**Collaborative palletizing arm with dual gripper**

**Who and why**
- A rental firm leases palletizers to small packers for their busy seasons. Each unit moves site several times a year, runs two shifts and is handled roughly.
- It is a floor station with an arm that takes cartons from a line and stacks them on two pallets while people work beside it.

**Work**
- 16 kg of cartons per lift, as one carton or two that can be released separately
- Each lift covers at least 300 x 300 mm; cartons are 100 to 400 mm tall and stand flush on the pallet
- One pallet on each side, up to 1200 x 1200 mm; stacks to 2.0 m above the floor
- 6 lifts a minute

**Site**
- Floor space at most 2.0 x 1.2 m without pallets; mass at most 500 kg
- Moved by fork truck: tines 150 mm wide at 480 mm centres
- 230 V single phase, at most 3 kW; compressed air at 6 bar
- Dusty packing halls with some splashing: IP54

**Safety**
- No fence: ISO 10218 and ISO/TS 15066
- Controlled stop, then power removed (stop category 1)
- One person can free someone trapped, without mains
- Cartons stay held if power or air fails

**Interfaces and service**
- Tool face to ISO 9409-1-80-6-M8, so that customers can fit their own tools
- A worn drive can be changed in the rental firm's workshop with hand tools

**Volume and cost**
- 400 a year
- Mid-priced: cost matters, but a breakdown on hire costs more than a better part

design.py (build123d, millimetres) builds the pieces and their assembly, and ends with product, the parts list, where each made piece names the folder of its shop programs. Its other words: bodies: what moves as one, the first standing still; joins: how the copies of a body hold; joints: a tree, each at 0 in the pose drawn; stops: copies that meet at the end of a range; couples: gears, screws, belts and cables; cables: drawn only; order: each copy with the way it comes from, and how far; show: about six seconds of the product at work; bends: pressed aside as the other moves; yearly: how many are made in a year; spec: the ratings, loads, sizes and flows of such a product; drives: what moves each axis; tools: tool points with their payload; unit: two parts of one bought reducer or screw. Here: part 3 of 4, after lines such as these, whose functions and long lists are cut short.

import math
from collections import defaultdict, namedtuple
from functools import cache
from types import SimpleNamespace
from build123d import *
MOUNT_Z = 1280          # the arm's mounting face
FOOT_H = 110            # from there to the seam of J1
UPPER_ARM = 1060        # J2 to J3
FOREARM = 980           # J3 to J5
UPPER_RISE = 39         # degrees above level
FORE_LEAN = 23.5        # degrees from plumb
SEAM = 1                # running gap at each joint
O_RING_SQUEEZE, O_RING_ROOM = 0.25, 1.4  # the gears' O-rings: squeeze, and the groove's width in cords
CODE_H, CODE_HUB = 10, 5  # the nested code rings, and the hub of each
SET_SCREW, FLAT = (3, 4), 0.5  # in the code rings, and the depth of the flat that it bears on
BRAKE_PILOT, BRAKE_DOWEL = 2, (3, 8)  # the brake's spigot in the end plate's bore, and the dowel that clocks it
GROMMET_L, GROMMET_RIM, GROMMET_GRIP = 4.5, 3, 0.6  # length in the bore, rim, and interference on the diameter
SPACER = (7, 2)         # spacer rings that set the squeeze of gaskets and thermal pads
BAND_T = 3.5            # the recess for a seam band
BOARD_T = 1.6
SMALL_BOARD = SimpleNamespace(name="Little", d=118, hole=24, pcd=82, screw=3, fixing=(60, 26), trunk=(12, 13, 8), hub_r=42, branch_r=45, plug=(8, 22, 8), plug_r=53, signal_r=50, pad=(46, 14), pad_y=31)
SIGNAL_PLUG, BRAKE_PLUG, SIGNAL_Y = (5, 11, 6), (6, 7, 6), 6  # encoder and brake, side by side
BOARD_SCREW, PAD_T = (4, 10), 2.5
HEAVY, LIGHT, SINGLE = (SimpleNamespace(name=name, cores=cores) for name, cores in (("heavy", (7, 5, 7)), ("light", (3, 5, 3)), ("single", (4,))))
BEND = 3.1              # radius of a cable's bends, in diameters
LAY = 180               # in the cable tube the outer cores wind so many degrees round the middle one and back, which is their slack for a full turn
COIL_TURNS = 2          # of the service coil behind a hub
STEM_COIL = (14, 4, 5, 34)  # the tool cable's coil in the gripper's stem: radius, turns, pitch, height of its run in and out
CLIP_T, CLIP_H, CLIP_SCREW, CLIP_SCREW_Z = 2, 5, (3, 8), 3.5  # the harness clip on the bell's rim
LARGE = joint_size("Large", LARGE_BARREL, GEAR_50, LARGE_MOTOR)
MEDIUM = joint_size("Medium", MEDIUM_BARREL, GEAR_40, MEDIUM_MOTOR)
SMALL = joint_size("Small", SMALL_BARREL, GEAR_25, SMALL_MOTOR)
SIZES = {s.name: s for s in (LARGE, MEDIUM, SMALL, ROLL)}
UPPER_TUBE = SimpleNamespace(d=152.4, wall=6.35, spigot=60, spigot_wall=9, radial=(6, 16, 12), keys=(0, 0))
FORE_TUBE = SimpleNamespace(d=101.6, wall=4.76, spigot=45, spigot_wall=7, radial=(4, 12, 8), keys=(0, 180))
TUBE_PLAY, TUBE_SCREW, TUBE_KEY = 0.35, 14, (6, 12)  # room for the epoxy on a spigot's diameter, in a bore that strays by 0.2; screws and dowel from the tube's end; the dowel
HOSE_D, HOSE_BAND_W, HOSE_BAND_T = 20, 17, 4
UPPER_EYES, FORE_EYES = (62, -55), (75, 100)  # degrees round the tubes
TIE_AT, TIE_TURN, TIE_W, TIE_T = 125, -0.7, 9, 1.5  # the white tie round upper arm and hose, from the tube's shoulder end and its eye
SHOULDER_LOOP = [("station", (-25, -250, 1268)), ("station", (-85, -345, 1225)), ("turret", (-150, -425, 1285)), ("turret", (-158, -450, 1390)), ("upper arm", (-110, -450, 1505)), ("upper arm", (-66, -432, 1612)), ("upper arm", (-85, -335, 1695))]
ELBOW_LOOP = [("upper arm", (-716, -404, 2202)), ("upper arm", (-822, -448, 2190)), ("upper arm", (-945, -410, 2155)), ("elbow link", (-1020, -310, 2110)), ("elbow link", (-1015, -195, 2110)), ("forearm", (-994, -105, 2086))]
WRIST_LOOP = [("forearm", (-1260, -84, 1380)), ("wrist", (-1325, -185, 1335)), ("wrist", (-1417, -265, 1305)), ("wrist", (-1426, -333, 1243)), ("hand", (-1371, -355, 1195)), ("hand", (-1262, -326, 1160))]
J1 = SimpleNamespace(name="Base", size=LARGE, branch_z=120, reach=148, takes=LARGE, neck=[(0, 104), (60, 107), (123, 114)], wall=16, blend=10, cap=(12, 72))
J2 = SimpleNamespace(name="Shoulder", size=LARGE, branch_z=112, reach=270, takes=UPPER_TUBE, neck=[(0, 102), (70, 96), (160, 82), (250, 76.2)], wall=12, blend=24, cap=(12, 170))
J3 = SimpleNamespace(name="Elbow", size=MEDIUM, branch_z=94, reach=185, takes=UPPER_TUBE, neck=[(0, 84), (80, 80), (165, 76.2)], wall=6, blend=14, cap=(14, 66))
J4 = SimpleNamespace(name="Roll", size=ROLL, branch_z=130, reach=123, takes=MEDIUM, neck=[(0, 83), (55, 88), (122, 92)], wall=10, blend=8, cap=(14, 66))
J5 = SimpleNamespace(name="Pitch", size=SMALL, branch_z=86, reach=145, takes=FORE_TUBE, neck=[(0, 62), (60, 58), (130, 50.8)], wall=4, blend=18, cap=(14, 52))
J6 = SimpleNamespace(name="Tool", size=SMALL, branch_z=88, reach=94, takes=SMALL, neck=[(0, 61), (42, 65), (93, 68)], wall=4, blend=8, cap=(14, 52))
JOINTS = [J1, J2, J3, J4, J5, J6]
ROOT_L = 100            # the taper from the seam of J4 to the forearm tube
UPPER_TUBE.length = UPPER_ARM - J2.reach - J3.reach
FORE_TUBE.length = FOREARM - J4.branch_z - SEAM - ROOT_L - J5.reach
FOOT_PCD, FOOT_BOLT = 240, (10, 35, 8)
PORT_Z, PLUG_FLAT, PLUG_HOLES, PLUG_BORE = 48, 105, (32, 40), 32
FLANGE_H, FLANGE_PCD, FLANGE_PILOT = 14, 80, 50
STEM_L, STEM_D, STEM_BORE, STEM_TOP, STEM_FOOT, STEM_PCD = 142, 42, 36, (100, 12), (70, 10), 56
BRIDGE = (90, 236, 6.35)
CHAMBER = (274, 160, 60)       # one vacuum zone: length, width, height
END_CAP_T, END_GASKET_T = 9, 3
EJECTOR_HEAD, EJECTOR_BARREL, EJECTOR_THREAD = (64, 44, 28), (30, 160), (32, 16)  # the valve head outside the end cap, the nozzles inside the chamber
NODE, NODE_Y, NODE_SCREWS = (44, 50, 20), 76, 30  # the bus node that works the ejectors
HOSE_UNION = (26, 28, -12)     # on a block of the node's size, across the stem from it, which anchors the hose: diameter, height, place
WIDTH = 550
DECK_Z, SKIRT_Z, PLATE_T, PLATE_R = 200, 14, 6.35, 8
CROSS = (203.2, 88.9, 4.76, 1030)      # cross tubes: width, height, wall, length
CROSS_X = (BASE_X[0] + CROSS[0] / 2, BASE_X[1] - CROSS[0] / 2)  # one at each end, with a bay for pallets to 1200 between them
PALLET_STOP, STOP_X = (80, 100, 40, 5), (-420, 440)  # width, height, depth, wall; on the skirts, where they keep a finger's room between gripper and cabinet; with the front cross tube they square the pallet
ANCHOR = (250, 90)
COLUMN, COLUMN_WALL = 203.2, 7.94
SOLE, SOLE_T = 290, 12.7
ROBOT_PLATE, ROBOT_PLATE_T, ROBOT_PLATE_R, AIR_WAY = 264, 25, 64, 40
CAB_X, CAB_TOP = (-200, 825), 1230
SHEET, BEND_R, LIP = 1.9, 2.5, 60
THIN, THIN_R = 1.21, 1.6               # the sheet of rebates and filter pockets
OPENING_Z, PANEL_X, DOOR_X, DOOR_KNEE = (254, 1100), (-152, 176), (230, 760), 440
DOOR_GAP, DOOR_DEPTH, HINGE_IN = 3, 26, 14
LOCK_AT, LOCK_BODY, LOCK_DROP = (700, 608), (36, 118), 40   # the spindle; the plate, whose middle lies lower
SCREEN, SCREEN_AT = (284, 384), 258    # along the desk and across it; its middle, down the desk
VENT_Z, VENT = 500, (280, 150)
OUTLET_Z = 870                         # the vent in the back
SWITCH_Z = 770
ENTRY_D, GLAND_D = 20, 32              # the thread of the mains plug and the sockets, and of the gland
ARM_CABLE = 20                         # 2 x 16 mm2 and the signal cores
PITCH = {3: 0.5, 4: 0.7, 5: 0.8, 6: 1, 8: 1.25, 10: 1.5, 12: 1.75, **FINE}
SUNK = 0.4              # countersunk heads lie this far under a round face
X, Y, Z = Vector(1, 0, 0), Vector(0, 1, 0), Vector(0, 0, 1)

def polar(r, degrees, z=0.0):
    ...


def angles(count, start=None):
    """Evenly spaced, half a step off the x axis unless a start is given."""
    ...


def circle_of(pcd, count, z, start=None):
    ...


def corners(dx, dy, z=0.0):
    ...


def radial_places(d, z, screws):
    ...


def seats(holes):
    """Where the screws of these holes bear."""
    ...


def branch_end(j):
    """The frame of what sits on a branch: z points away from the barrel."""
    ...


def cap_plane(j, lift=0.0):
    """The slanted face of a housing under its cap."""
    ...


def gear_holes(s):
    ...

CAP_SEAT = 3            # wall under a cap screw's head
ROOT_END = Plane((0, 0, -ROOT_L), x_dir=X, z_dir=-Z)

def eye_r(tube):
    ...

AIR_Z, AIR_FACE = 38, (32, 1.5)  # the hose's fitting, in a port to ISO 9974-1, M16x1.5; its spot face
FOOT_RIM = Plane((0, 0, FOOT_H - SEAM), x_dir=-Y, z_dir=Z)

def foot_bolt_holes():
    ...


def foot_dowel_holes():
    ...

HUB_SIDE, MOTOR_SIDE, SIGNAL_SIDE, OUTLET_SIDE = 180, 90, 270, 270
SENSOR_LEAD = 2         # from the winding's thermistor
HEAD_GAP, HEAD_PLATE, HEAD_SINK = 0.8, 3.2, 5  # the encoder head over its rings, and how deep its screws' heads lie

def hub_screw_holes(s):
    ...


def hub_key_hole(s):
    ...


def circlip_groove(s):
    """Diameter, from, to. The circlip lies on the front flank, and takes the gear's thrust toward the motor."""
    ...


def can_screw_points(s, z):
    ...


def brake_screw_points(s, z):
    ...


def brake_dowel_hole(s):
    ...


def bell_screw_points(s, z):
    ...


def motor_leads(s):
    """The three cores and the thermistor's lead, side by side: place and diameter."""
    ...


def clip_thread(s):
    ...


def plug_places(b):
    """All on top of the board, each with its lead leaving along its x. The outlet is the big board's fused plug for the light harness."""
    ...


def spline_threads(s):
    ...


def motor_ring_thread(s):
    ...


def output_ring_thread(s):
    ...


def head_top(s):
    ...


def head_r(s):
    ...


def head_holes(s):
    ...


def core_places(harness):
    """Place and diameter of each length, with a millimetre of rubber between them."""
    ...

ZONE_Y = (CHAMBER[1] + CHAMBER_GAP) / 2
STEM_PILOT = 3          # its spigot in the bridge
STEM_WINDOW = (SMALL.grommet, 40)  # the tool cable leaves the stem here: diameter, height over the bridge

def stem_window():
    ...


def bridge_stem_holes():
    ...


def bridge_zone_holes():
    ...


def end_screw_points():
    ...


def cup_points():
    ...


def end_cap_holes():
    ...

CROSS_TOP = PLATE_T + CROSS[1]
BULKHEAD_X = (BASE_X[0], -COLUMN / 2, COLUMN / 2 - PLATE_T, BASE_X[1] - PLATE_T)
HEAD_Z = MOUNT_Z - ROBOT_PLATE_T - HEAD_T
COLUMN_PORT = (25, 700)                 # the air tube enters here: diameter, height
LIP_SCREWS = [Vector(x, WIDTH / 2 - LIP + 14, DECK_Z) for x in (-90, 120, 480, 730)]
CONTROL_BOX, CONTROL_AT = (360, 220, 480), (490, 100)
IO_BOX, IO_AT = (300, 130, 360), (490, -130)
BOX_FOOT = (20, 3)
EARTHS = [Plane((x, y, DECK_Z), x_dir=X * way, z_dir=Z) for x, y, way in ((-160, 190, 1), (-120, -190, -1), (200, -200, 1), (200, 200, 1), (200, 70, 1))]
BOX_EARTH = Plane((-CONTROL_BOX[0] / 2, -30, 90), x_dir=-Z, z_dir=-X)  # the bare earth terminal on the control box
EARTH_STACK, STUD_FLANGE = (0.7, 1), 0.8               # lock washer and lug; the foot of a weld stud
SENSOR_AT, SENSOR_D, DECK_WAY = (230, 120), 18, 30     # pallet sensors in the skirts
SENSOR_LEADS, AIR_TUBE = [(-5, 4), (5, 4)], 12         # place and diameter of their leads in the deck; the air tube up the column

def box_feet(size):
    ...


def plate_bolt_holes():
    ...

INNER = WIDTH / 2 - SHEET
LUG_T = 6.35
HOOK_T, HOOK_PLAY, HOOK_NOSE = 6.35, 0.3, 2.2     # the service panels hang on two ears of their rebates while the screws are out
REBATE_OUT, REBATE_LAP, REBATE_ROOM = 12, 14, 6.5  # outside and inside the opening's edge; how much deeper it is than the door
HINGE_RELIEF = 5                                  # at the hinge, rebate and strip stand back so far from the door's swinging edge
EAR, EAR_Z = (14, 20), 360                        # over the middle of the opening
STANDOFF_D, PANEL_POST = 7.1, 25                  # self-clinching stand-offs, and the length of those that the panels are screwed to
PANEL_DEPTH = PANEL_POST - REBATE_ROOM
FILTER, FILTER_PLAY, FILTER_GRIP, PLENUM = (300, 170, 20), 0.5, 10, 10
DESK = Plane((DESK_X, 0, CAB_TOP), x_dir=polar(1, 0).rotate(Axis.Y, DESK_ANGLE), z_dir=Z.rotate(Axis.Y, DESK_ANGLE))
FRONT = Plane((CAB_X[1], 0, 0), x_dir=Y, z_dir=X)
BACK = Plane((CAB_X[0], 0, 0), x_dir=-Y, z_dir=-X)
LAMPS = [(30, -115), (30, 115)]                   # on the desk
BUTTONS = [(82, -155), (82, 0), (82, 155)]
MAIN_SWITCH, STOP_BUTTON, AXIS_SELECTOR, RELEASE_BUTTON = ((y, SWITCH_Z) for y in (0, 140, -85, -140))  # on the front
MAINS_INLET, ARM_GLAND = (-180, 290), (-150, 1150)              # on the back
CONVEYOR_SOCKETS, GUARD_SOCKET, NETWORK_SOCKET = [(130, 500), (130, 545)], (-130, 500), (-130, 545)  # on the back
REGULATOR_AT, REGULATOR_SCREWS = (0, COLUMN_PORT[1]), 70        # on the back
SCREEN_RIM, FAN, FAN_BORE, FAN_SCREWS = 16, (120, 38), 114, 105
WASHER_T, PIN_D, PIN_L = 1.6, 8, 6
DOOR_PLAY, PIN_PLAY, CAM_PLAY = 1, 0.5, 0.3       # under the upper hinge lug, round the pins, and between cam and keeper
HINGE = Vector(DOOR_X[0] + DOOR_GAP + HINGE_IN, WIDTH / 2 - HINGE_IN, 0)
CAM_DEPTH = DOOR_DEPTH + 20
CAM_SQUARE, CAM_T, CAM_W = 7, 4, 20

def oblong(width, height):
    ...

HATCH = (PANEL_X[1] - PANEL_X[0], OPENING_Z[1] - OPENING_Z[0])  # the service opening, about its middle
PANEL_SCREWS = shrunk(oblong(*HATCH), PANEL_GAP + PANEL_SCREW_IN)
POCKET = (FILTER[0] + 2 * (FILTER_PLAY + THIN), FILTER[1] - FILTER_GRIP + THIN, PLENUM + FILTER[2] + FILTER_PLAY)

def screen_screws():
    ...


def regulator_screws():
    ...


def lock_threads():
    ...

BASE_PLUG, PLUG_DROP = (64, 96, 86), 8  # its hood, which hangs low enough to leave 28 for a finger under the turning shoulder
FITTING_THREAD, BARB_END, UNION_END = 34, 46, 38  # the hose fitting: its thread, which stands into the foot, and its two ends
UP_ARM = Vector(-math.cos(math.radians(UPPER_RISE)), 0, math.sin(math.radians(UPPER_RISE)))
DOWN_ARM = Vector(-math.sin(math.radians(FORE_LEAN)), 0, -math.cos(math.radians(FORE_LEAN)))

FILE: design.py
def past_branch(j, gap=0.0):
    return j.frame.from_local_coords((j.reach + gap, 0, j.branch_z))


def on_axis(j):
    return j.frame.from_local_coords((0, 0, j.branch_z))


# Each joint's frame: the origin in its seam, z toward its cap, x along its branch
J1.frame = Plane((0, 0, MOUNT_Z + FOOT_H), x_dir=-Y, z_dir=Z)
J2.frame = Plane(past_branch(J1, SEAM), x_dir=UP_ARM, z_dir=-Y)
J3.frame = Plane(on_axis(J2) + UP_ARM * UPPER_ARM + Y * J3.branch_z, x_dir=-UP_ARM, z_dir=-Y)
J4.frame = Plane(J3.frame.origin + Y * (J4.reach + SEAM) + DOWN_ARM * J4.branch_z, x_dir=-Y, z_dir=-DOWN_ARM)
J5.frame = Plane(on_axis(J4) + DOWN_ARM * FOREARM - Y * J5.branch_z, x_dir=-DOWN_ARM, z_dir=Y)
J6.frame = Plane(J5.frame.origin - Y * (J6.reach + SEAM) - Z * J6.branch_z, x_dir=Y, z_dir=Z)
ROOT = Plane(J4.frame.origin + DOWN_ARM * SEAM, x_dir=-Y, z_dir=-DOWN_ARM)
for j in JOINTS:
    j.at = j.frame.location
    j.end = j.at * branch_end(j).location
TOOL = Plane(J6.frame.origin - Z * FLANGE_H).location
FOOT = Pos(0, 0, MOUNT_Z)

# The link that carries each housing, the link that its hub drives, and the socket that the hub sits in
for j, axis, own, driven, socket in ((J1, "base", "turret", "station", FOOT * FOOT_RIM.location), (J2, "shoulder", "upper arm", "turret", J1.end), (J3, "elbow", "upper arm", "elbow link", J4.end),
                                     (J4, "roll", "elbow link", "forearm", ROOT.location), (J5, "pitch", "forearm", "wrist", J6.end), (J6, "tool", "wrist", "hand", TOOL * Pos(0, 0, FLANGE_H - SEAM))):
    j.axis, j.own, j.driven, j.socket, j.out = axis, own, driven, socket, socket * Pos(0, 0, SEAM)
# Its cap and gasket, the harness through its hub, and the plug on its board that this harness ends in
for j, cap_of, gasket_of, harness, hub_plug in ((J1, "Base", "Base", HEAVY, "hub"), (J2, "Shoulder", "Shoulder", HEAVY, "hub"), (J3, "Elbow", "Elbow", LIGHT, "outlet"),
                                                (J4, "Roll", "Elbow", LIGHT, "hub"), (J5, "Wrist", "Wrist", LIGHT, "hub"), (J6, "Wrist", "Wrist", SINGLE, "hub")):
    j.cap_of, j.gasket_of, j.harness, j.hub_plug = cap_of, gasket_of, harness, hub_plug
    j.hub_way = j.at * Rot(0, 0, (OUTLET_SIDE if hub_plug == "outlet" else HUB_SIDE) + 180)  # x runs from that plug to the axis
# The service coil behind each hub: its radius, the turn from the hub's dowel to where the harness leaves, and how far from the hub's face it does so.
# The roll joint needs none, as its harness twists over the whole forearm
J1.coil, J2.coil, J3.coil, J5.coil = (30, -90, FOOT_H - PORT_Z), *((r, 0, k.reach + SEAM - k.size.rise) for r, k in ((30, J1), (26, J4), (17, J6)))
FOREARM_SAG = 25

PLACES, BODIES, JOINS = defaultdict(list), defaultdict(list), []


def put(piece, at, body="station"):
    """Places a copy, and gives its name."""
    PLACES[piece].append(at.location if isinstance(at, Plane) else at)
    BODIES[body].append(name := f"{piece}-{len(PLACES[piece])}")
    return name


def z_of(at):
    return Plane(at).z_dir


def step(copies, way=None, travel=0):
    copies = [copies] if isinstance(copies, str) else list(copies)
    return {"put": copies, **({"from": [round(v, 6) for v in way], "travel": travel} if way else {})}


def step_along(copies, *moves):
    """A way in of several straight moves, given from the place outward."""
    return {**step(copies), "path": [[round(v, 4) for v in move] for move in moves]}


def group(name, steps, way, travel):
    return [{"group": name, "steps": steps}, step("@" + name, way, travel)]


def join(how, one, *others):
    JOINS.extend([one, other, how] for other in others)


def screws(kind, m, length, places, body="station"):
    """A step for screws that are driven side by side."""
    return step([put(f"{kind} M{m}x{length}", at, body) for at in places], z_of(places[0]), length + 2)


def radial_screws(frame, d, z, radial, body):
    return [screws("Sunk screw", *radial[:2], [frame * at], body) for at in radial_places(d, z, radial)]


def socket_screws(j):
    s = j.size
    return radial_screws(j.socket, s.d - 2 * BAND_T, 1 - s.socket / 2, s.radial, j.driven)


CONTROL_EARTH = Plane(Pos(*CONTROL_AT, DECK_Z) * BOX_EARTH.location)


def build_station():
    deck = put("Deck", Pos())
    bulkheads = [put("Bulkhead", Plane((x, 0, CROSS_TOP), x_dir=Y, z_dir=X)) for x in BULKHEAD_X]
    tubes = [put("Cross tube", Plane((x, -CROSS[3] / 2, PLATE_T + CROSS[1] / 2), x_dir=X, z_dir=Y)) for x in CROSS_X]
    steps = [step(deck), step(bulkheads, -Z, 200), step(tubes, -Z, 100)]
    join("weld", deck, *bulkheads, *tubes)
    for side in (-1, 1):
        caps = [put("Tube cap", Plane((x, side * CROSS[3] / 2, PLATE_T + CROSS[1] / 2), x_dir=X, z_dir=Y * side)) for x in CROSS_X]
        feet = [put("Anchor foot", Plane((x + way * (ANCHOR[0] - CROSS[0]) / 2, side * (CROSS[3] - ANCHOR[1]) / 2, 0), x_dir=X * way, z_dir=Z)) for x, way in zip(CROSS_X, (-1, 1))]
        stops = [put("Pallet stop", Plane((x, side * WIDTH / 2, SKIRT_Z + 10 + PALLET_STOP[1] / 2), x_dir=X, z_dir=Y * side)) for x in STOP_X]
        join("weld", deck, *stops)
        for tube, cap, foot in zip(tubes, caps, feet):
            join("weld", tube, cap, foot)
        steps += [step(caps + stops, Y * side, 20), step(feet, -Z, 20)]
    sole, column, head = put("Column sole", Pos(0, 0, DECK_Z)), put("Column", Pos(0, 0, DECK_Z + SOLE_T)), put("Column head", Pos(0, 0, HEAD_Z))
    join("weld", sole, deck, column)
    join("weld", head, column)
    steps += [step(sole, Z, 30), step(column, Z, 30), step(head, Z, 30)]
    for wall, d, mouth in ((deck, DECK_WAY, Plane((SENSOR_AT[0], 0, DECK_Z), x_dir=X, z_dir=-Z)), (column, COLUMN_PORT[0], Plane((-COLUMN / 2, 0, COLUMN_PORT[1]), z_dir=X))):
        join("press", wall, bushing := put(f"Bushing {d}", mouth))
        steps.append(step(bushing, -mouth.z_dir, 15))
    for side in (-1, 1):
        face = Plane((SENSOR_AT[0], side * WIDTH / 2, SENSOR_AT[1]), x_dir=X, z_dir=Y * side)
        steps += on_panel("Pallet sensor", face.location, PLATE_T, SENSOR_D)
    for name, size, at in (("Control box", CONTROL_BOX, CONTROL_AT), ("Signal box", IO_BOX, IO_AT)):
        steps += [step(put(name, Pos(*at, DECK_Z)), Z, 500), screws("Screw", 6, 10, [Pos(p + Vector(*at, DECK_Z + BOX_FOOT[1])) for p in box_feet(size)])]
    for earth in (*EARTHS, CONTROL_EARTH):
        steps += [*earth_lug(earth), screws("Screw", 6, 10, [earth.offset(sum(EARTH_STACK)).location])]
    return steps


def earth_lug(seat, body="station"):
    """Its seat is masked when the steel is coated."""
    return [step(put("Lock washer", seat, body), seat.z_dir, 12), step(put("Earth lug", seat.offset(EARTH_STACK[0]), body), seat.z_dir, 12)]


def earth_stud(on, seat, body="station"):
    stud = put("Earth stud", seat.offset(-STUD_FLANGE), body)
    join("weld", stud, on)
    return [step(stud, seat.z_dir, 10), *earth_lug(seat, body), step(put("Nut", seat.offset(sum(EARTH_STACK)), body), seat.z_dir, 12)]


# Where the earth lugs lie on their studs, pointing down
CABINET_EARTH = Plane((CAB_X[0] + SHEET + STUD_FLANGE, EARTHS[1].origin.Y, 300), x_dir=-Z, z_dir=X)
DOOR_EARTH = {side: Plane((HINGE.X + 50, side * (INNER - STUD_FLANGE), 400), x_dir=-Z, z_dir=-Y * side) for side in (-1, 1)}

def on_panel(piece, at, t=SHEET, d=22, body="station", travel=60):
    """A device through a panel, and its nut behind."""
    return [step(put(piece, at, body), z_of(at), travel), step(put(f"Panel nut M{d}", at * Pos(0, 0, -t - 5), body), -z_of(at), travel - 5)]


def side_name(side):
    return "Near" if side < 0 else "Far"


def rebate_at(side, x, z, depth, x_dir=X):
    """Its flanges stand on the side wall."""
    return Plane((x, side * (INNER - depth - REBATE_ROOM), z), x_dir=x_dir, z_dir=Y * side).location


DOOR_REBATES = {side: rebate_at(side, DOOR_X[0], OPENING_Z[0], DOOR_DEPTH) for side in (-1, 1)}
PANEL_REBATES = {side: rebate_at(side, sum(PANEL_X) / 2, sum(OPENING_Z) / 2, PANEL_DEPTH, -X * side) for side in (-1, 1)}
INLET_POCKET, OUTLET_POCKET = (plane.location * Pos(0, z, -SHEET - POCKET[2]) for plane, z in ((FRONT, VENT_Z), (BACK, OUTLET_Z)))


def welded_tray(piece, at, wall, standoff, points):
    """Its stand-offs are pressed in first."""
    tray, posts = put(piece, at), [put("Standoff M%dx%d" % standoff, at * Pos(*p)) for p in points]
    join("press", tray, *posts)
    join("weld", wall, tray)
    return group(tray.lower().replace("-", " "), [step(tray), step(posts, -z_of(at), standoff[1] + 2)], -z_of(at), 40)


def build_cabinet():
    hood, back = put("Hood", Pos()), put("Back wall", BACK.offset(-SHEET))
    steps = [step(hood), step(back, -X, 20)]
    join("weld", hood, back)
    for at, wall in ((INLET_POCKET, hood), (OUTLET_POCKET, back)):
        steps += welded_tray("Filter pocket", at, wall, (4, PLENUM), oblong(FAN_SCREWS, FAN_SCREWS))
    steps += earth_stud(back, CABINET_EARTH)
    for side in (-1, 1):
        name, inward = side_name(side), -Y * side
        wall, frame = put(f"{name} wall", Pos()), put(f"{name} door rebate", DOOR_REBATES[side])
        lugs = [put("Hinge lug", Plane((HINGE.X, side * HINGE.Y, z), x_dir=X * side, z_dir=Z)) for z in (OPENING_Z[0] + DOOR_GAP - WASHER_T - LUG_T, OPENING_Z[1] - DOOR_GAP + WASHER_T + DOOR_PLAY)]
        keeper = put("Door keeper", Plane((DOOR_X[1], side * WIDTH / 2, LOCK_AT[1] + side * LUG_T / 2), x_dir=X, z_dir=-Z * side))
        join("weld", wall, hood, back, *lugs, frame, keeper)
        hatch = welded_tray("Panel rebate", PANEL_REBATES[side], wall, (5, PANEL_POST), PANEL_SCREWS)
        steps += group(f"{name} side", [step(wall), step(lugs, inward, 40), step(frame, inward, 40), step(keeper, inward, 50), *hatch], -inward, 80)
    screen = DESK.location * Pos(SCREEN_AT, 0)
    steps += [step([put("Touchscreen", screen), put("Screen glass", screen)], DESK.z_dir, 60),
              screws("Screw", 4, 8, [DESK.location * Pos(p - Z * SHEET) * Rot(180, 0, 0) for p in screen_screws()]),
              step(put("Air regulator", BACK.location * Pos(*REGULATOR_AT)), -X, 20),
              screws("Screw", 5, 12, [BACK.location * Pos(*p, -SHEET) * Rot(180, 0, 0) for p in regulator_screws()])]
    for piece, plane, points in (("Lamp", DESK, LAMPS), ("Push button", DESK, BUTTONS), ("Main switch", FRONT, [MAIN_SWITCH]), ("Stop button", FRONT, [STOP_BUTTON]),
                                 ("Axis selector", FRONT, [AXIS_SELECTOR]), ("Push button", FRONT, [RELEASE_BUTTON])):
        for p in points:
            steps += on_panel(piece, plane.location * Pos(*p))
    for piece, p in (("Mains inlet", MAINS_INLET), *(("Conveyor socket", p) for p in CONVEYOR_SOCKETS), ("Guard socket", GUARD_SOCKET), ("Network socket", NETWORK_SOCKET)):
        steps += on_panel(piece, BACK.location * Pos(*p), d=ENTRY_D)
    steps += on_panel("Cable gland", BACK.location * Pos(*ARM_GLAND), d=GLAND_D)
    fan = INLET_POCKET * Rot(180, 0, 0)
    steps += [step(put("Fan", fan), -X, 20), screws("Screw", 4, 45, [fan * Pos(p) for p in corners(FAN_SCREWS, FAN_SCREWS, FAN[1])])]
    join("glue", "Touchscreen-1", "Screen glass-1")
    join("glue", collar := put("Column seal", Pos(0, 0, CAB_TOP)), hood)
    return [*group("cabinet", steps, Z, CAB_TOP), step(collar, Z, 30),
            *(step_along([put(piece, Pos(p.X, side * p.Y, DECK_Z + SHEET + lift)) for p in LIP_SCREWS], Z * 80, Y * side * 80) for side in (-1, 1) for piece, lift in (("Washer", 0), ("Screw M6x10", WASHER_T)))]


def fit_filters():
    """They are changed through the door and the service opening."""
    steps, lift = [], Z * (POCKET[1] + 1)
    for k, (at, inward) in enumerate(((INLET_POCKET, 100), (OUTLET_POCKET, 65)), 1):
        join("rests", panel := put("Air filter", at * Pos(0, (FILTER_GRIP + THIN) / 2, PLENUM + FILTER_PLAY)), f"Filter pocket-{k}")
        steps.append(step_along(panel, lift, -z_of(at) * inward, -lift, -Y * WIDTH))
    return steps


def close_side(side):
    name, out = side_name(side), Y * side
    door, lock = f"{name.lower()} door", f"{name.lower()} lock"
    face = Plane((LOCK_AT[0], side * WIDTH / 2, LOCK_AT[1]), x_dir=-X * side, z_dir=out).location
    leaf, body, handle = put(f"{name} door", Pos(), door), put("Lock body", face, door), put("Lock handle", face, lock)
    cam = put("Lock cam", Plane((LOCK_AT[0], side * (WIDTH / 2 - CAM_DEPTH), LOCK_AT[1]), x_dir=X, z_dir=-out), lock)
    cam_screw = put("Button screw M5x10", PLACES["Lock cam"][-1] * Pos(0, 0, CAM_T), lock)
    by_panel = lambda x: (X * -x, out * 200)  # in through the service opening
    ends = [Plane((HINGE.X, side * HINGE.Y, z), x_dir=X, z_dir=way).location for z, way in ((OPENING_Z[0] + DOOR_GAP - WASHER_T, Z), (OPENING_Z[1] - DOOR_GAP + WASHER_T + DOOR_PLAY, -Z))]
    fitted = [step(leaf), *earth_stud(leaf, DOOR_EARTH[side], door), step([body, handle], out, 50), screws("Screw", 4, 8, [face * Pos(h.at - Z * SHEET) * Rot(180, 0, 0) for h in lock_threads()], door)]
    panel = Plane((sum(PANEL_X) / 2, side * WIDTH / 2, sum(OPENING_Z) / 2), x_dir=X * side, z_dir=-out).location
    cover, ear = put("Service panel", panel), (HATCH[0] - EAR[0]) / 2 - REBATE_LAP
    hooks = [put("Panel hook", Plane(panel.position + Vector(x + side * HOOK_T / 2, -side * SHEET, EAR_Z + HOOK_PLAY), x_dir=-out, z_dir=-X * side)) for x in (-ear, ear)]
    seals = [put(piece, at[side] * Pos(0, 0, THIN)) for piece, at in ((f"{name} door seal", DOOR_REBATES), ("Panel seal", PANEL_REBATES))]
    join("weld", cover, *hooks)
    for seal in seals:
        join("glue", seal, seal.replace("seal", "rebate"))  # self-adhesive
    return [step_along(seals[0], X * HINGE_RELIEF / 2, out * 40), step(seals[1], out, 40),
            step([put("Hinge washer", at * Pos(0, 0, drop)) for at, drop in zip(ends, (0, DOOR_PLAY))], out, 40), *group(door, fitted, out, 60),
            *(step_along(put("Hinge pin", at), z_of(at) * 40, X * 20, -out * 40, *by_panel(HINGE.X)) for at in ends), *(step_along(part, -out * 11, *by_panel(LOCK_AT[0])) for part in (cam, cam_screw)),
            {"group": f"{name} panel", "steps": [step(cover), step(hooks, -out, 20)]}, step_along(f"@{name} panel", Z * (HOOK_NOSE + HOOK_PLAY), out * 40),
            screws("Button screw", 5, 10, [panel * Pos(*p) * Rot(180, 0, 0) for p in PANEL_SCREWS])]


BASE_SOCKET = Plane((-PLUG_FLAT, 0, MOUNT_Z + PORT_Z), x_dir=-Y, z_dir=-X).location
HOSE_FITTING = Plane((0, AIR_FACE[1] - LARGE.d / 2, MOUNT_Z + AIR_Z), x_dir=X, z_dir=-Y).location


def build_foot():
    top = Pos(0, 0, MOUNT_Z - ROBOT_PLATE_T)
    plate = put("Robot plate", top)
    dowels = [put("Dowel 8x20", Pos(h.at + Z * (MOUNT_Z - 11))) for h in foot_dowel_holes()]
    join("press", plate, *dowels)
    return [step(plate, Z, 30), screws("Screw", 12, 35, [top * at for at in seats(plate_bolt_holes())]), step(dowels, Z, 25), step(put("Foot", FOOT), Z, 30),
            *(step_along(put("Screw M%dx%d" % FOOT_BOLT[:2], FOOT * at), Z * (FOOT_BOLT[1] + 0.5), polar(40, a)) for at, a in zip(seats(foot_bolt_holes()), angles(FOOT_BOLT[2]))),
            step(put("Base socket", BASE_SOCKET), -X, 30), screws("Screw", 4, 12, [BASE_SOCKET * Pos(p) for p in corners(*PLUG_HOLES, 4)]),
            step(put("Base plug", BASE_SOCKET), -X, 30), step(put("Hose fitting", HOSE_FITTING), -Y, 50), step(put("Tube nut", HOSE_FITTING), Y, 25)]


def grommet_name(bore, harness):
    return f"Grommet {bore} {harness.name}"


def set_screw(at, thread, body):
    """Driven in until its tip bears on the flat."""
    return screws("Set screw", *SET_SCREW, [at * Plane(thread.at + thread.along * (thread.depth - 0.2 + FLAT - SET_SCREW[1]), z_dir=-thread.along).location], body)


def motor_part(j, name, body, at=None):
    """A part of the motor, which the roll joint shares with the small ones; there it stands behind a longer gear."""
    s = j.size
    return put(f"{s.motor} {name}", (at or j.at) * Pos(0, 0, s.z_motor - SIZES[s.motor].z_motor), body)


def build_drive(j):
    """Motor, brake and gear as one cartridge, built up from the motor housing."""
    s, at, up, spin = j.size, j.at, j.frame.z_dir, f"{j.axis} rotor"
    part = lambda name, body, place=at: put(f"{s.name} {name}", place, body)
    shaft, j.magnets = part("rotor shaft", spin), motor_part(j, "magnet rotor", spin)
    bearings = [[put(f"{s.motor} bearing {name}", at * Pos(0, 0, z), body) for name, body in (("inner", spin), ("outer", j.own))] for z in (s.z_front, s.z_rear)]
    can, j.stator, plate = part("motor housing", j.own), motor_part(j, "stator", j.own), motor_part(j, "end plate", j.own)
    brake, disc = motor_part(j, "brake", j.own), motor_part(j, "brake disc", spin)
    j.wave, j.flex, j.spline = part("wave generator", spin), part("flexspline", j.own), part("circular spline", j.driven, j.out)
    gear = [j.wave, j.flex, j.spline, part("roller outer ring", j.own), part("roller inner ring", j.driven, j.out)]
    seals = [part(name, body, at * Pos(0, 0, z + way * cord * (0.5 - O_RING_SQUEEZE)))
             for name, body, z, way, (_, cord) in (("spline O-ring", j.driven, s.z_spline, 1, s.spline_ring), ("brim O-ring", j.own, s.z_motor, -1, s.brim_ring))]
    join("glue", shaft, j.magnets)
    join("glue", can, j.stator, bearings[0][1])
    join("press", shaft, bearings[0][0], bearings[1][0], disc, j.wave)
    # The gear's thrust, 615 N at the shoulder's peak torque, passes the front bearing: by two shoulders toward the gear, by circlip and snap ring toward the motor
    circlip = put(f"{s.motor} circlip", at * Pos(0, 0, circlip_groove(s)[1]), spin)
    snap_ring = put(f"{s.motor} snap ring", at * Pos(0, 0, s.z_front + s.bearing[2]), j.own)
    dowel = put("Dowel %dx%d" % BRAKE_DOWEL, at * Pos(brake_dowel_hole(s).at - Z * brake_dowel_hole(s).depth), j.own)
    join("snap", circlip, shaft)
    join("snap", snap_ring, can)
    join("press", plate, dowel)
    rotor = [step(shaft), step(j.magnets, up, s.length), step(bearings[1], up, s.length - s.z_rear)]
    return [step(can), step(bearings[0], up, s.stator_l + 30), step(snap_ring, up, s.stator_l + 20), step(j.stator, up, s.stator_l + 20), *group(spin, rotor, up, s.z_plate), step(circlip, -up, s.z_front),
            step(put(f"{s.motor} wave spring", at * Pos(0, 0, s.z_rear + s.bearing[2]), j.own), up, 50), step(plate, up, 60),
            screws("Screw", *s.can_screw, [at * Pos(p) for p in can_screw_points(s, s.z_brake)], j.own), step(dowel, up, 10), step([brake, disc], up, 40),
            screws("Screw", *s.brake_screw, [at * Pos(p) for p in brake_screw_points(s, s.z_brake + s.brake_l)], j.own),
            step(motor_part(j, "motor code ring", spin), up, 12), set_screw(at, motor_ring_thread(s), spin),
            *group(f"{j.axis} gear", [step(gear), step(seals[0], -up, 10), step(seals[1], up, 10)], -up, s.z_motor)]


def build_output(j):
    """Hub, seal and cable tube, which go in from the seam, and come out again once bell and output code ring are unscrewed."""
    s, up = j.size, j.frame.z_dir
    # The output ring's set screw, and so the tube's flat, looks over the low side of the housing's rim; in the roll joint, down the branch
    ring_at = j.at * Rot(0, 0, 0 if j is J4 else 180)
    hub, tube = put("Tool flange" if j is J6 else f"{s.name} hub", j.out, j.driven), put(f"{s.name} cable tube", ring_at, j.driven)
    seal = put(f"{s.motor} shaft seal", j.out * Pos(0, 0, s.z_face), j.driven)
    steps = [step(hub), step(seal, up, 10), step(tube, up, 20)]
    if j is not J6:
        key = hub_key_hole(s)
        seat = j.out * Plane(key.at - key.along * ((s.d - s.hub_d) / 2 - BAND_T - 0.5), z_dir=key.along).location
        steps.append(step(dowel := put(f"Dowel {s.key}x{s.key_l}", seat, j.driven), -z_of(seat), s.key_l))
        join("press", hub, dowel)
    bush = put(f"Guide bush {s.grommet}", j.out * Pos(0, 0, 6 - FLANGE_H if j is J6 else 0), j.driven)
    join("glue", tube, hub)
    join("press", hub, seal, bush)
    return [*group(f"{j.axis} output", steps, -up, s.length), screws("Screw", *s.hub_screw[:2], [j.out * p for p in seats(hub_screw_holes(s))], j.driven), step(bush, -up, 40),
            step(motor_part(j, "output code ring", j.driven, ring_at), up, 110), set_screw(ring_at, output_ring_thread(s), j.driven)]


def build_bell(j):
    """Encoder head, bell and drive board."""
    s, b, at, up = j.size, j.size.board, j.at, j.frame.z_dir
    head, bell = motor_part(j, "encoder head", j.own), motor_part(j, "bell", j.own)
    bearing = [put(f"{s.motor} tube bearing {name}", at * Pos(0, 0, s.z_roof), body) for name, body in (("inner", j.driven), ("outer", j.own))]
    grommet = put(grommet_name(s.grommet, j.harness), j.hub_way * Pos(0, 0, s.z_bell) * Rot(180, 0, 0), j.own)
    pad = put(f"{b.name} thermal pad", at * Pos(0, b.pad_y, s.z_bell), j.own)
    clip = [step(motor_part(j, "harness clip", j.own), j.frame.x_dir, 10), screws("Screw", *CLIP_SCREW, [at * seats([clip_thread(s)])[0] * Pos(0, 0, CLIP_T)], j.own)]
    board_at, places = at * Pos(0, 0, s.z_board), plug_places(b)
    board = put(f"{b.name} drive board", board_at, j.own)
    plugs = [put(piece, board_at * places[k], j.own) for k, piece in plug_pieces(b).items() if k == j.hub_plug or k not in ("hub", "outlet")]
    join("press", bell, bearing[1], grommet)
    join("glue", bell, pad)  # self-adhesive
    join("solder", board, *plugs)
    return [step(head, up, 110), screws("Screw", 3, 16, [at * p for p in seats(head_holes(s))], j.own),
            *group(f"{j.axis} bell", [step(bell), step(bearing, -up, 50), step(pad, up, 10), *clip], up, 120),
            screws("Screw", *s.brake_screw, [at * Pos(p) for p in bell_screw_points(s, s.z_brake + s.brake_l)], j.own), step(grommet, up, 80),
            step([put("Spacer", at * Pos(p), j.own) for p in corners(*b.fixing, s.z_bell)], up, 80),
            *group(f"{j.axis} board", [step(board), step(plugs, up, 10)], up, 80), screws("Screw", *BOARD_SCREW, [board_at * Pos(p) for p in corners(*b.fixing, BOARD_T)], j.own)]


def plug_pieces(b):
    """Of a big board's hub plug and outlet, only the one that is used is fitted."""
    return dict(hub=f"{b.name} harness plug", branch=f"{b.name} harness plug", outlet="Little harness plug", motor=f"{b.name} motor plug", brake="Brake plug", code="Signal plug")


def build_joint(j):
    """A whole joint without its cap."""
    s, up = j.size, j.frame.z_dir
    housing, seal = put(f"{j.name} housing", j.at, j.own), put(f"{s.barrel} lip seal", j.at, j.own)
    join("press", housing, seal)
    return [step(housing), *group(f"{j.axis} drive", build_drive(j), up, s.length), screws("Screw", *s.gear_screw[:2], [j.at * p for p in seats(gear_holes(s))], j.own), step(seal, -up, 12),
            *build_output(j), *build_bell(j)]


def close_joint(j):
    s, b, up = j.size, j.size.board, j.frame.z_dir
    gasket = put(f"{j.gasket_of} gasket", j.at * cap_plane(j).location, j.own)
    join("glue", gasket, f"{j.name} housing-1")  # self-adhesive
    return [step(gasket, up, j.cap[1] + 10), step(put(f"{j.cap_of} cap", j.at, j.own), up, max(j.cap[1], s.length - s.z_well) + 10),
            screws("Screw", b.screw, 2 * b.screw + 2, [j.at * Pos(p) for p in circle_of(b.pcd, 4, s.z_well + CAP_SEAT)], j.own)]


# Where the hose bands sit, and which way their eyes point
HOSE_BANDS = [("Upper hose band", UPPER_TUBE, J2.end * Rot(0, 0, UPPER_EYES[0]), "upper arm"), ("Upper hose band", UPPER_TUBE, J3.end * Rot(0, 0, UPPER_EYES[1]), "upper arm"),
              ("Fore hose band", FORE_TUBE, ROOT.location * ROOT_END.location * Rot(0, 0, FORE_EYES[0]), "forearm"), ("Fore hose band", FORE_TUBE, J5.end * Rot(0, 0, FORE_EYES[1]), "forearm")]
BAND_FROM = TUBE_SCREW - HOSE_BAND_W / 2


def tube_end(frame, tube, piece, spigot, body):
    """The spigot is bonded in the tube. While the epoxy is wet the tube is pressed on the shoulder, a dowel clocks it and the screws centre it; they are tightened once it has cured."""
    seat = frame * Plane((tube.d / 2 - SUNK, 0, TUBE_SCREW), z_dir=-X).location
    dowel = put("Dowel %dx%d" % TUBE_KEY, seat, body)
    join("glue", f"{piece}-1", f"{spigot}-1")
    join("press", f"{spigot}-1", dowel)
    return [step(dowel, -z_of(seat), TUBE_KEY[1] + 2), *radial_screws(frame, tube.d, TUBE_SCREW, tube.radial, body)]


def build_arm():
    mate = lambda j, way: group(j.axis, build_joint(j), way, 70)
    upper = lambda frame, spigot: tube_end(frame, UPPER_TUBE, "Upper arm tube", spigot, "upper arm")
    fore = lambda frame, spigot: tube_end(frame, FORE_TUBE, "Forearm tube", spigot, "forearm")
    root_end = ROOT.location * ROOT_END.location
    steps = [*mate(J1, Z), *socket_screws(J1), *mate(J2, -Y), *socket_screws(J2),
             step(put("Upper arm tube", J2.end, "upper arm"), UP_ARM, 70), *upper(J2.end, "Shoulder housing"), *mate(J3, UP_ARM), *upper(J3.end, "Elbow housing"),
             *mate(J4, Y), *socket_screws(J3), step(put("Forearm root", ROOT, "forearm"), DOWN_ARM, 40), *socket_screws(J4),
             step(put("Forearm tube", root_end, "forearm"), DOWN_ARM, 70), *fore(root_end, "Forearm root"), *mate(J5, DOWN_ARM), *fore(J5.end, "Pitch housing"),
             *mate(J6, -Y), *socket_screws(J5)]
    for j in JOINTS:
        steps += close_joint(j)
    bands = [put(f"{j.size.barrel} seam band", j.socket, j.driven) for j in JOINTS[:5]] + [put(name, at * Pos(0, 0, BAND_FROM), body) for name, _, at, body in HOSE_BANDS]
    tie = put("Cable tie", HOSE_BANDS[0][2] * Rot(0, 0, TIE_TURN) * Pos(0, 0, TIE_AT), "upper arm")
    join("tie", tie, "Upper arm tube-1")
    join("press", "Upper arm tube-1", *bands[-4:-2])
    join("press", "Forearm tube-1", *bands[-2:])
    # The bands are closed rings: each is stretched onto its link before the next is fitted, and slid over the screws last
    return steps + [{"put": [band], "in_place": "threaded"} for band in bands] + [{"put": [tie], "in_place": "tied"}]


BRIDGE_AT = TOOL * Pos(0, 0, -STEM_L - BRIDGE[2])
ZONES = [BRIDGE_AT * Pos(0, side * ZONE_Y) for side in (-1, 1)]
EJECTOR_AT = [zone * Plane((-CHAMBER[0] / 2 - SPACER[1] - END_CAP_T, 0, -CHAMBER[2] / 2), x_dir=-Y, z_dir=-X).location for zone in ZONES]
BLOCK_AT, NODE_AT = (BRIDGE_AT * Pos(0, side * NODE_Y, BRIDGE[2]) for side in (-1, 1))


def build_gripper():
    dowel = put("Dowel 8x20", TOOL * Pos(FLANGE_PCD / 2, 0, -11), "hand")
    join("press", "Tool flange-1", dowel)
    stem, window = put("Gripper stem", TOOL, "hand"), stem_window()[0]
    grommet = put(grommet_name(SMALL.grommet, SINGLE), TOOL * Plane(window.at, z_dir=window.along).location, "hand")
    plug = put("Stem plug", TOOL * Pos(0, 0, -STEM_L - STEM_PILOT), "hand")
    join("press", stem, grommet, plug)
    steps = [step(dowel, -Z, 20), step(stem, -Z, 30), step(grommet, Y, 20), step(plug, -Z, 12),
             *(step_along(put("Screw M8x25", TOOL * Pos(polar(FLANGE_PCD / 2, a, -STEM_TOP[1])) * Rot(180, 0, 0), "hand"), Z * -30, polar(60, a)) for a in angles(6)),
             step(put("Gripper bridge", BRIDGE_AT, "hand"), -Z, 20), screws("Sunk screw", 5, 16, [BRIDGE_AT * at * Pos(0, 0, -0.2) for at in seats(bridge_stem_holes())], "hand")]
    for piece, at, way in (("Bus node", NODE_AT, Y), ("Hose block", BLOCK_AT, -Y)):
        steps += [step(put(piece, at, "hand"), way, 60), screws("Screw", 4, 25, [at * Pos(i * NODE_SCREWS / 2, 0, NODE[2]) for i in (-1, 1)], "hand")]
    for k, (zone, ejector) in enumerate(zip(ZONES, EJECTOR_AT)):
        built = [step(put("Vacuum chamber", zone, "hand"))]
        for way in (-X, X):
            end = zone * Plane(way * CHAMBER[0] / 2 - Z * CHAMBER[2] / 2, x_dir=Y, z_dir=way).location
            cap = end * Pos(0, 0, SPACER[1])
            built += [step(put("Chamber gasket", end, "hand"), way, 10), step([put("Spacer", end * Pos(p), "hand") for p in end_screw_points()], way, 10)]
            if way == X:
                built.append(step(put("Chamber end cap", cap, "hand"), way, 15))
            else:
                fitted = [step(put("Ejector cap", cap, "hand")), *on_panel("Ejector", ejector, END_CAP_T, EJECTOR_THREAD[0], "hand", EJECTOR_BARREL[1] + 5)]
                built += group(f"ejector {k + 1}", fitted, way, EJECTOR_BARREL[1])
            built.append(screws("Button screw", 4, 16, [cap * at for at in seats(end_cap_holes())], "hand"))
        built.append(step([put("Suction cup", zone * Pos(p), "hand") for p in cup_points()], -Z, 15))
        steps += [*group(f"zone {k + 1}", built, -Z, 40), screws("Screw", 5, 14, [BRIDGE_AT * at for at in seats(bridge_zone_holes()[4 * k:4 * k + 4])], "hand")]
    return steps


ORDER = [*build_station(), *build_cabinet(), *fit_filters(), *close_side(-1), *close_side(1), *build_foot(), *build_arm(), *build_gripper()]


# ---------------------------------------------------------------- cables and hoses
def via(body, at, point, way):
    """A point of a cable and its direction there, given in the frame at."""
    plane = Plane(at)
    return [body, [round(v, 2) for v in plane.from_local_coords(point)], [round(v, 4) for v in (plane.from_local_coords(way) - plane.origin).normalized()]]


def fixed(*points):
    return [via("station", Pos(), p, way) for p, way in points]


def backward(points):
    return [[body, p, [-v for v in way]] for body, p, way in reversed(points)]


def cable(d, points, finish="black rubber"):
    return {"d": d, "finish": finish, "through": points}


def bent(body, at, points, d):
    """The way of a cable of diameter d along these corners, each rounded."""
    points = [Vector(p) for p in points]
    ways = [(b - a).normalized() for a, b in zip(points, points[1:])]
    stops = [(points[0], ways[0])]
    for corner, before, after in zip(points[1:], ways, ways[1:]):
        lead = BEND * d * math.tan(math.radians(before.get_angle(after)) / 2)
        stops += [(p, way) for p, way in ((corner - before * lead, before), (corner + after * lead, after)) if min((p - q).length for q in (stops[-1][0], points[-1])) > 0.8]
    return [via(body, at, p, way) for p, way in (*stops, (points[-1], ways[-1]))]


# A place on the harness's middle line: the cores lie side by side along across, which turns about way by twist radians a millimetre
Stop = namedtuple("Stop", "body at way across twist", defaults=(0,))


def harness(kind, *runs):
    """One length from plug to plug, through these runs of stops."""
    stops = []
    for s in (s for run in runs for s in run):
        if not stops or (s.at - stops[-1].at).length > 0.8:
            stops.append(s._replace(across=-s.across) if stops and s.across.dot(stops[-1].across) < 0 else s)
    return [cable(d, [via(s.body, Pos(), s.at + s.across * y, s.way + s.way.cross(s.across) * y * s.twist) for s in stops], "red rubber" if y > 0 else "black rubber" if y < 0 else "grey plastic")
            for y, d in core_places(kind)]


def stop(body, at, point, way, across=Y, twist=0):
    """Given in the frame at."""
    plane = Plane(at)
    return Stop(body, plane.from_local_coords(point), *((plane.from_local_coords(v) - plane.origin).normalized() for v in (way, across)), twist)


def flat_run(kind, body, at, points):
    """Round these corners, with the cores side by side along the frame's y."""
    return [Stop(body, Vector(*p), Vector(*way), Plane(at).y_dir) for _, p, way in bent(body, at, points, max(kind.cores))]


def inward(run):
    return [s._replace(way=-s.way) for s in reversed(run)]


def plug_z(s, plug):
    return s.z_board + BOARD_T + plug[2] / 2


def through_hub(j):
    """From the board, in an arch into the bell's grommet, and down the cable tube, in which it lies slack."""
    s, b, r = j.size, SMALL_BOARD if j.hub_plug == "outlet" else j.size.board, BEND * max(j.harness.cores)
    low, crest, ease = plug_z(s, b.trunk), s.z_bell + GROMMET_RIM + r, (b.hub_r - r) / 4
    run = flat_run(j.harness, j.own, j.hub_way, [(-b.hub_r, 0, low), (ease - b.hub_r, 0, low), (-r - ease, 0, crest), (0, 0, crest), (0, 0, s.z_bell - GROMMET_L)])
    leaves = Plane(j.hub_way.inverse() * (coil_frame(j) if hasattr(j, "coil") else j.out)).x_dir
    turn, length = (math.degrees(math.atan2(leaves.Y, leaves.X)) + 90) % 180 - 90, s.z_bell - 2 * GROMMET_L
    for t in (k / 10 for k in range(1, 11)):
        angle, rate = turn * t * t * (3 - 2 * t) + LAY * math.sin(math.pi * t) ** 2, 6 * turn * t * (1 - t) + LAY * math.pi * math.sin(math.tau * t)
        run.append(stop(j.own if t < 0.55 else j.driven, j.hub_way, Z * (GROMMET_L + length * (1 - t)), -Z, polar(1, 90 + angle), -math.radians(rate) / length))
    return run


def coil_frame(j):
    return j.out * Rot(0, 0, j.coil[1])


def service_coil(j):
    """Out through the guide bush, and loosely round in the hollow behind the hub. The coil shares the joint's twist, and gives and takes length."""
    (radius, _, depth), r = j.coil, BEND * max(j.harness.cores)
    first = GROMMET_RIM + r
    fall = (depth - first) / (360 * COIL_TURNS)
    return [*flat_run(j.harness, j.driven, coil_frame(j), [(0, 0, -GROMMET_RIM), (0, 0, -first), (r, 0, -first)]),
            *(stop(j.driven, coil_frame(j), Vector(r, -radius) + polar(radius, 90 - a, -first - fall * a), polar(radius, -a, -math.degrees(fall) * (a < 360 * COIL_TURNS)), polar(1, 90 - a))
              for a in range(45, 360 * COIL_TURNS + 1, 45))]


def stem_coil():
    """The tool cable is heat-set to a coil, which winds and unwinds in the stem's bore by half a turn each way."""
    radius, turns, pitch, run = STEM_COIL
    run_in = lambda at: [stop("hand", at, (0, 0, 0), -Z), stop("hand", at, polar(radius / 2, -90, -0.4 * run), polar(3, -75, -2))]
    coil = [stop("hand", TOOL, polar(radius, a, -run - pitch * a / 360), polar(radius, a + 90, -pitch / math.tau)) for a in range(0, 360 * turns + 1, 45)]
    return [*run_in(TOOL), *coil, *inward(run_in(TOOL * Pos(0, 0, -2 * run - turns * pitch) * Rot(180, 0, 0)))]


def to_clip(j):
    """From the board, down beside the bell and through its clip."""
    s, b = j.size, j.size.board
    z = plug_z(s, b.trunk)
    return flat_run(s.trunk, j.own, j.at, [(b.branch_r, 0, z), (s.rise, 0, z), (s.rise, 0, s.z_roof - CLIP_H)])


def through_branch(j):
    """On from the clip, into a branch that carries a tube."""
    s = j.size
    return to_clip(j) + flat_run(s.trunk, j.own, j.at, [(s.rise, 0, s.z_roof - CLIP_H), (s.rise, 0, j.branch_z), (s.rise + BEND * max(HEAVY.cores), 0, j.branch_z)])


def leads(j):
    """Those of motor, brake and encoder leave by the bell's windows, and come up round the board to the plugs on its top."""
    s, b = j.size, j.size.board
    lead = lambda angle, y, d, way, finish: cable(d, bent(j.own, j.at * Rot(0, 0, angle) * Pos(0, y), [(r, 0, z) for r, z in way], d), finish)
    rising = lambda plug, r: [(s.rise, plug_z(s, plug)), (r, plug_z(s, plug))]
    motor = [(s.lead[1], s.z_stator + s.stator_l), (s.lead[1], s.z_brake + 1.6 * s.lead[0]), (s.rise, s.z_code + CODE_HUB), *rising(b.plug, b.plug_r)]
    signal = lambda r, z: [(math.sqrt(r ** 2 - SIGNAL_Y ** 2), z), (s.rise, z), *rising(SIGNAL_PLUG, b.signal_r)]
    return [*(lead(MOTOR_SIDE, y, d, motor, "white plastic" if d == SENSOR_LEAD else "orange plastic") for y, d in motor_leads(s)),
            lead(SIGNAL_SIDE, SIGNAL_Y, 2.5, signal(s.brake_d / 2, s.z_code - CODE_HUB), "black rubber"),
            lead(SIGNAL_SIDE, -SIGNAL_Y, 3, signal(head_r(s), head_top(s) - HEAD_PLATE / 2), "grey plastic")]


def at_lug(seat, body="station"):
    """The end of an earth lug's barrel, heading away from it."""
    return via(body, seat.location, (20, 0, EARTH_STACK[0] + 2.8), X)


def earth_wire(*points):
    """Fine-stranded; those to the doors hang in a slack bow."""
    return cable(3.6, list(points), "green and yellow plastic")


def eye(k, way):
    _, tube, at, body = HOSE_BANDS[k]
    return [via(body, at, (eye_r(tube), 0, TUBE_SCREW + way * z), Z * way) for z in (-3, 3)]


def hanging(points):
    """Gives each point without a direction the one that lies between its two spans."""
    span = lambda a, b: (Vector(*b[1]) - Vector(*a[1])).normalized()
    return [p if len(p) == 3 else via(p[0], Pos(), p[1], span(points[k - 1], p) + span(p, points[k + 1])) for k, p in enumerate(points)]

def to_ejector(d, *points):
    """Level over the gripper by these corners, then straight to its end and down into an ejector's head."""
    end = (EJECTOR_TOP.X, points[-1][1])
    return cable(d, bent("hand", BRIDGE_AT, [*((*p, PORT_UP) for p in (*points, end)), (*end, EJECTOR_TOP.Z)], d))


def behind(plane, point, deep=42):
    """The terminals of a panel device."""
    return via("station", plane.location, (*point, -deep), -Z)


CONTROL_TOP, IO_TOP = DECK_Z + CONTROL_BOX[2], DECK_Z + IO_BOX[2]
EJECTOR_TOP = (BRIDGE_AT.inverse() * EJECTOR_AT[0] * Pos(0, EJECTOR_HEAD[1] / 2, EJECTOR_HEAD[2] / 2)).position
PORT_OFF, PORT_UP = 19, BRIDGE[2] + 12  # where leads and air leave node and block, and enter the ejectors' heads
WINDOW_Z = STEM_WINDOW[1] - STEM_L

FROM_THE_SOCKET = [stop("station", FOOT, (10 - PLUG_FLAT, 0, PORT_Z), X)]
DOWN_THE_FOREARM = [stop("forearm", J4.out, p, -Z) for p in ((0, 0, -MEDIUM.socket), (FOREARM_SAG, 0, -ROOT_L - FORE_TUBE.length / 2))]
TO_THE_NODE = flat_run(SINGLE, "hand", TOOL, [(0, 0, WINDOW_Z + 14), (0, 0, WINDOW_Z), (0, NODE_Y - NODE[1] / 2 + 8, WINDOW_Z), (0, NODE_Y - NODE[1] / 2 + 8, NODE[2] - STEM_L)])
HARNESS = [*harness(HEAVY, through_hub(J1), service_coil(J1), inward(FROM_THE_SOCKET)), *harness(HEAVY, through_branch(J2), inward(through_branch(J3))),
           *(core for a, b in ((J2, J1), (J3, J4), (J5, J6)) for core in harness(a.harness, through_hub(a), service_coil(a), inward(to_clip(b)))),
           *harness(LIGHT, through_hub(J4), DOWN_THE_FOREARM, inward(through_branch(J5))), *harness(SINGLE, through_hub(J6), stem_coil(), TO_THE_NODE),
           to_ejector(4, (-NODE[0] / 2, NODE_Y)), to_ejector(4, (-NODE[0] / 2, NODE_Y - PORT_OFF), (-BRIDGE[0], NODE_Y - PORT_OFF), (-BRIDGE[0], PORT_OFF - NODE_Y))]

CABINET_WIRING = [
    cable(9, [behind(BACK, MAINS_INLET), *fixed(((120, 190, 420), (1, 0, 1)), ((330, 110, 790), (1, -0.3, 0.4))), *backward([behind(FRONT, (MAIN_SWITCH[0], SWITCH_Z + 5))])]),
    earth_wire(behind(BACK, (MAINS_INLET[0], MAINS_INLET[1] - 7)), *fixed(((-90, 185, 245), -Z)), *backward([at_lug(EARTHS[0])])),
    earth_wire(at_lug(EARTHS[1]), *backward([at_lug(CABINET_EARTH)])),
    earth_wire(at_lug(EARTHS[4]), *backward([at_lug(CONTROL_EARTH)])),
    *(earth_wire(at_lug(seat), *fixed(((265, side * 190, 280), Z)), via(door, Pos(), (HINGE.X + 70, side * 235, 330), (0, side, 0.5)), *backward([at_lug(DOOR_EARTH[side], door)]))
      for seat, side, door in zip(EARTHS[2:4], (-1, 1), ("near door", "far door"))),
    cable(9, [behind(FRONT, (MAIN_SWITCH[0], SWITCH_Z - 5)), *fixed(((640, 20, CONTROL_TOP), -Z))]),
    cable(6, [behind(FRONT, STOP_BUTTON), *fixed(((650, 140, CONTROL_TOP), -Z))]),
    cable(4, [behind(FRONT, RELEASE_BUTTON), *fixed(((690, -100, SWITCH_Z - 20), (-1, 1, -0.3)), ((600, 5, CONTROL_TOP), -Z))]),
    cable(6, [behind(FRONT, AXIS_SELECTOR), *fixed(((690, -55, SWITCH_Z), (-1, 0.7, -0.1)), ((620, 5, CONTROL_TOP), -Z))]),
    *(cable(6, [behind(BACK, p), *fixed(((box_at[0] - box[0] / 2, -p[0], p[1]), X))], "grey plastic")
      for points, box, box_at in ((CONVEYOR_SOCKETS, IO_BOX, IO_AT), ((GUARD_SOCKET, NETWORK_SOCKET), CONTROL_BOX, CONTROL_AT)) for p in points),
    cable(ARM_CABLE, bent("station", Pos(), [(340, -ARM_GLAND[0], CONTROL_TOP), (340, -ARM_GLAND[0], 900), (100, -ARM_GLAND[0], ARM_GLAND[1]), (CAB_X[0] - 100, -ARM_GLAND[0], ARM_GLAND[1]),
                                             (CAB_X[0] - 100, 0, MOUNT_Z + PORT_Z - PLUG_DROP), (BASE_SOCKET * Pos(0, -PLUG_DROP, 44 + BASE_PLUG[2])).position], ARM_CABLE)),
    cable(7, [behind(DESK, (SCREEN_AT, 60), 45), *fixed(((500, 60, CONTROL_TOP), -Z))], "grey plastic"),
    *(cable(4, [behind(DESK, p), *fixed(((360 + 16 * k, -180 + 22 * k, IO_TOP), -Z))], "grey plastic") for k, p in enumerate(sorted(LAMPS + BUTTONS, key=lambda p: p[1]))),
    cable(7, fixed(((560, -100, IO_TOP), Z), ((560, -55, IO_TOP + 45), Y), ((560, CONTROL_AT[1] - CONTROL_BOX[1] / 2, IO_TOP + 45), Y)), "grey plastic"),
    cable(5, fixed(((INLET_POCKET.position.X - FAN[1], -50, VENT_Z - 46), -X), ((IO_AT[0] + IO_BOX[0] / 2, -110, VENT_Z - 46), -X))),
    *(cable(d, fixed(((SENSOR_AT[0], side * (WIDTH / 2 - 50), SENSOR_AT[1]), -Y * side), ((SENSOR_AT[0], y, DECK_Z - 20), Z), ((SENSOR_AT[0], y, DECK_Z + 20), Z),
                     ((IO_AT[0] - IO_BOX[0] / 2, IO_AT[1] + side * 20, 330), X)), "grey plastic") for side, (y, d) in zip((-1, 1), SENSOR_LEADS))]

AIR = [cable(AIR_TUBE, [behind(BACK, REGULATOR_AT, 0), *fixed(((-60, 0, COLUMN_PORT[1]), X), ((0, 0, COLUMN_PORT[1] + 60), Z), ((0, 0, MOUNT_Z - 6), Z), ((0, -44, MOUNT_Z + AIR_Z), -Y)), via("station", HOSE_FITTING, (0, 0, -BARB_END), Z)], "blue plastic"),
       cable(HOSE_D, hanging([via("station", HOSE_FITTING, (0, 0, UNION_END), Z), *SHOULDER_LOOP, *eye(0, 1), *eye(1, -1), *ELBOW_LOOP, *eye(2, 1), *eye(3, -1), *WRIST_LOOP,
                              via("hand", BLOCK_AT, (0, HOSE_UNION[2], NODE[2] + HOSE_UNION[1]), -Z)])),
       to_ejector(8, (-NODE[0] / 2, -NODE_Y)),
       cable(8, [via("hand", at, (side * EJECTOR_HEAD[0] / 2, 0, EJECTOR_HEAD[2] / 2), -X) for at, side in zip(EJECTOR_AT, (-1, 1))])]


def reach_to(out, height, swing=0, turn=0):
    """Joint values that put the wrist so far out and so high, with the tool plumb."""
    rise = height - on_axis(J2).Z
    span = math.hypot(out, rise)
    upper = math.degrees(math.atan2(rise, out) + math.acos((UPPER_ARM ** 2 + span ** 2 - FOREARM ** 2) / (2 * UPPER_ARM * span)))
    bend = 180 - math.degrees(math.acos((UPPER_ARM ** 2 + FOREARM ** 2 - span ** 2) / (2 * UPPER_ARM * FOREARM)))
    shoulder, elbow = round(upper - UPPER_RISE, 1), round(ELBOW_BEND - bend, 1)
    return {"base": swing, "shoulder": shoulder, "elbow": elbow, "roll": 0, "pitch": -shoulder - elbow, "tool": turn}


ELBOW_BEND = UPPER_RISE + 90 - FORE_LEAN
DOOR_SWING = round(2 * math.degrees(math.atan2(HINGE_IN + DOOR_GAP, HINGE_IN)), 1)


def made(name, material, finish, **more):
    return {name: {"folder": name.lower().replace(" ", "_"), "material": material, "finish": finish, **more}}


def bought(name, what, finish, grams, material="steel", threads=(), **more):
    return {name: {"bought": what, "finish": finish, "material": material, "grams": grams, **({"threads": list(threads)} if threads else {}), **more}}


def thread(male, d, start, end, pitch=None):
    return {"male": male, "d": d, "pitch": pitch or PITCH[d], "from": list(start), "to": list(end)}


def tapped(holes):
    return [thread(False, h.d, h.at, h.at + h.along * h.depth) for h in holes]


WHITE, BLACK, PAINT = "#f1f1ee paint", "#17181a paint", "#ecebe6 paint"


def gear_pieces(s, grams):
    """What belongs to one size of gear. grams: the masses of such catalogue parts, in the order in which they are used here."""
    g, n = iter(grams), s.name
    gear = f"strain wave reducer, high-torque hat type with sealed crossed roller bearing and O-ring grooves, size {s.gear}, {s.ratio}:1"
    return {**made(f"{n} hub", "aluminium 7075-T6", "aluminium"), **made(f"{n} cable tube", "aluminium 6061-T6", "aluminium"),
            **made(f"{n} rotor shaft", "alloy steel 42CrMo4", "blackened steel"), **made(f"{n} motor housing", "aluminium 6061-T6", "aluminium"),
            **bought(f"{n} circular spline", gear, "steel", next(g), threads=tapped(spline_threads(s))), **bought(f"{n} flexspline", gear, "steel", next(g)), **bought(f"{n} wave generator", gear, "steel", next(g)),
            **bought(f"{n} roller inner ring", gear, "steel", next(g)), **bought(f"{n} roller outer ring", gear, "steel", next(g)),
            **{f"{n} {name} O-ring": {"bought": "ORING %gx%g" % size, "material": "rubber NBR"} for name, size in (("spline", s.spline_ring), ("brim", s.brim_ring))}}
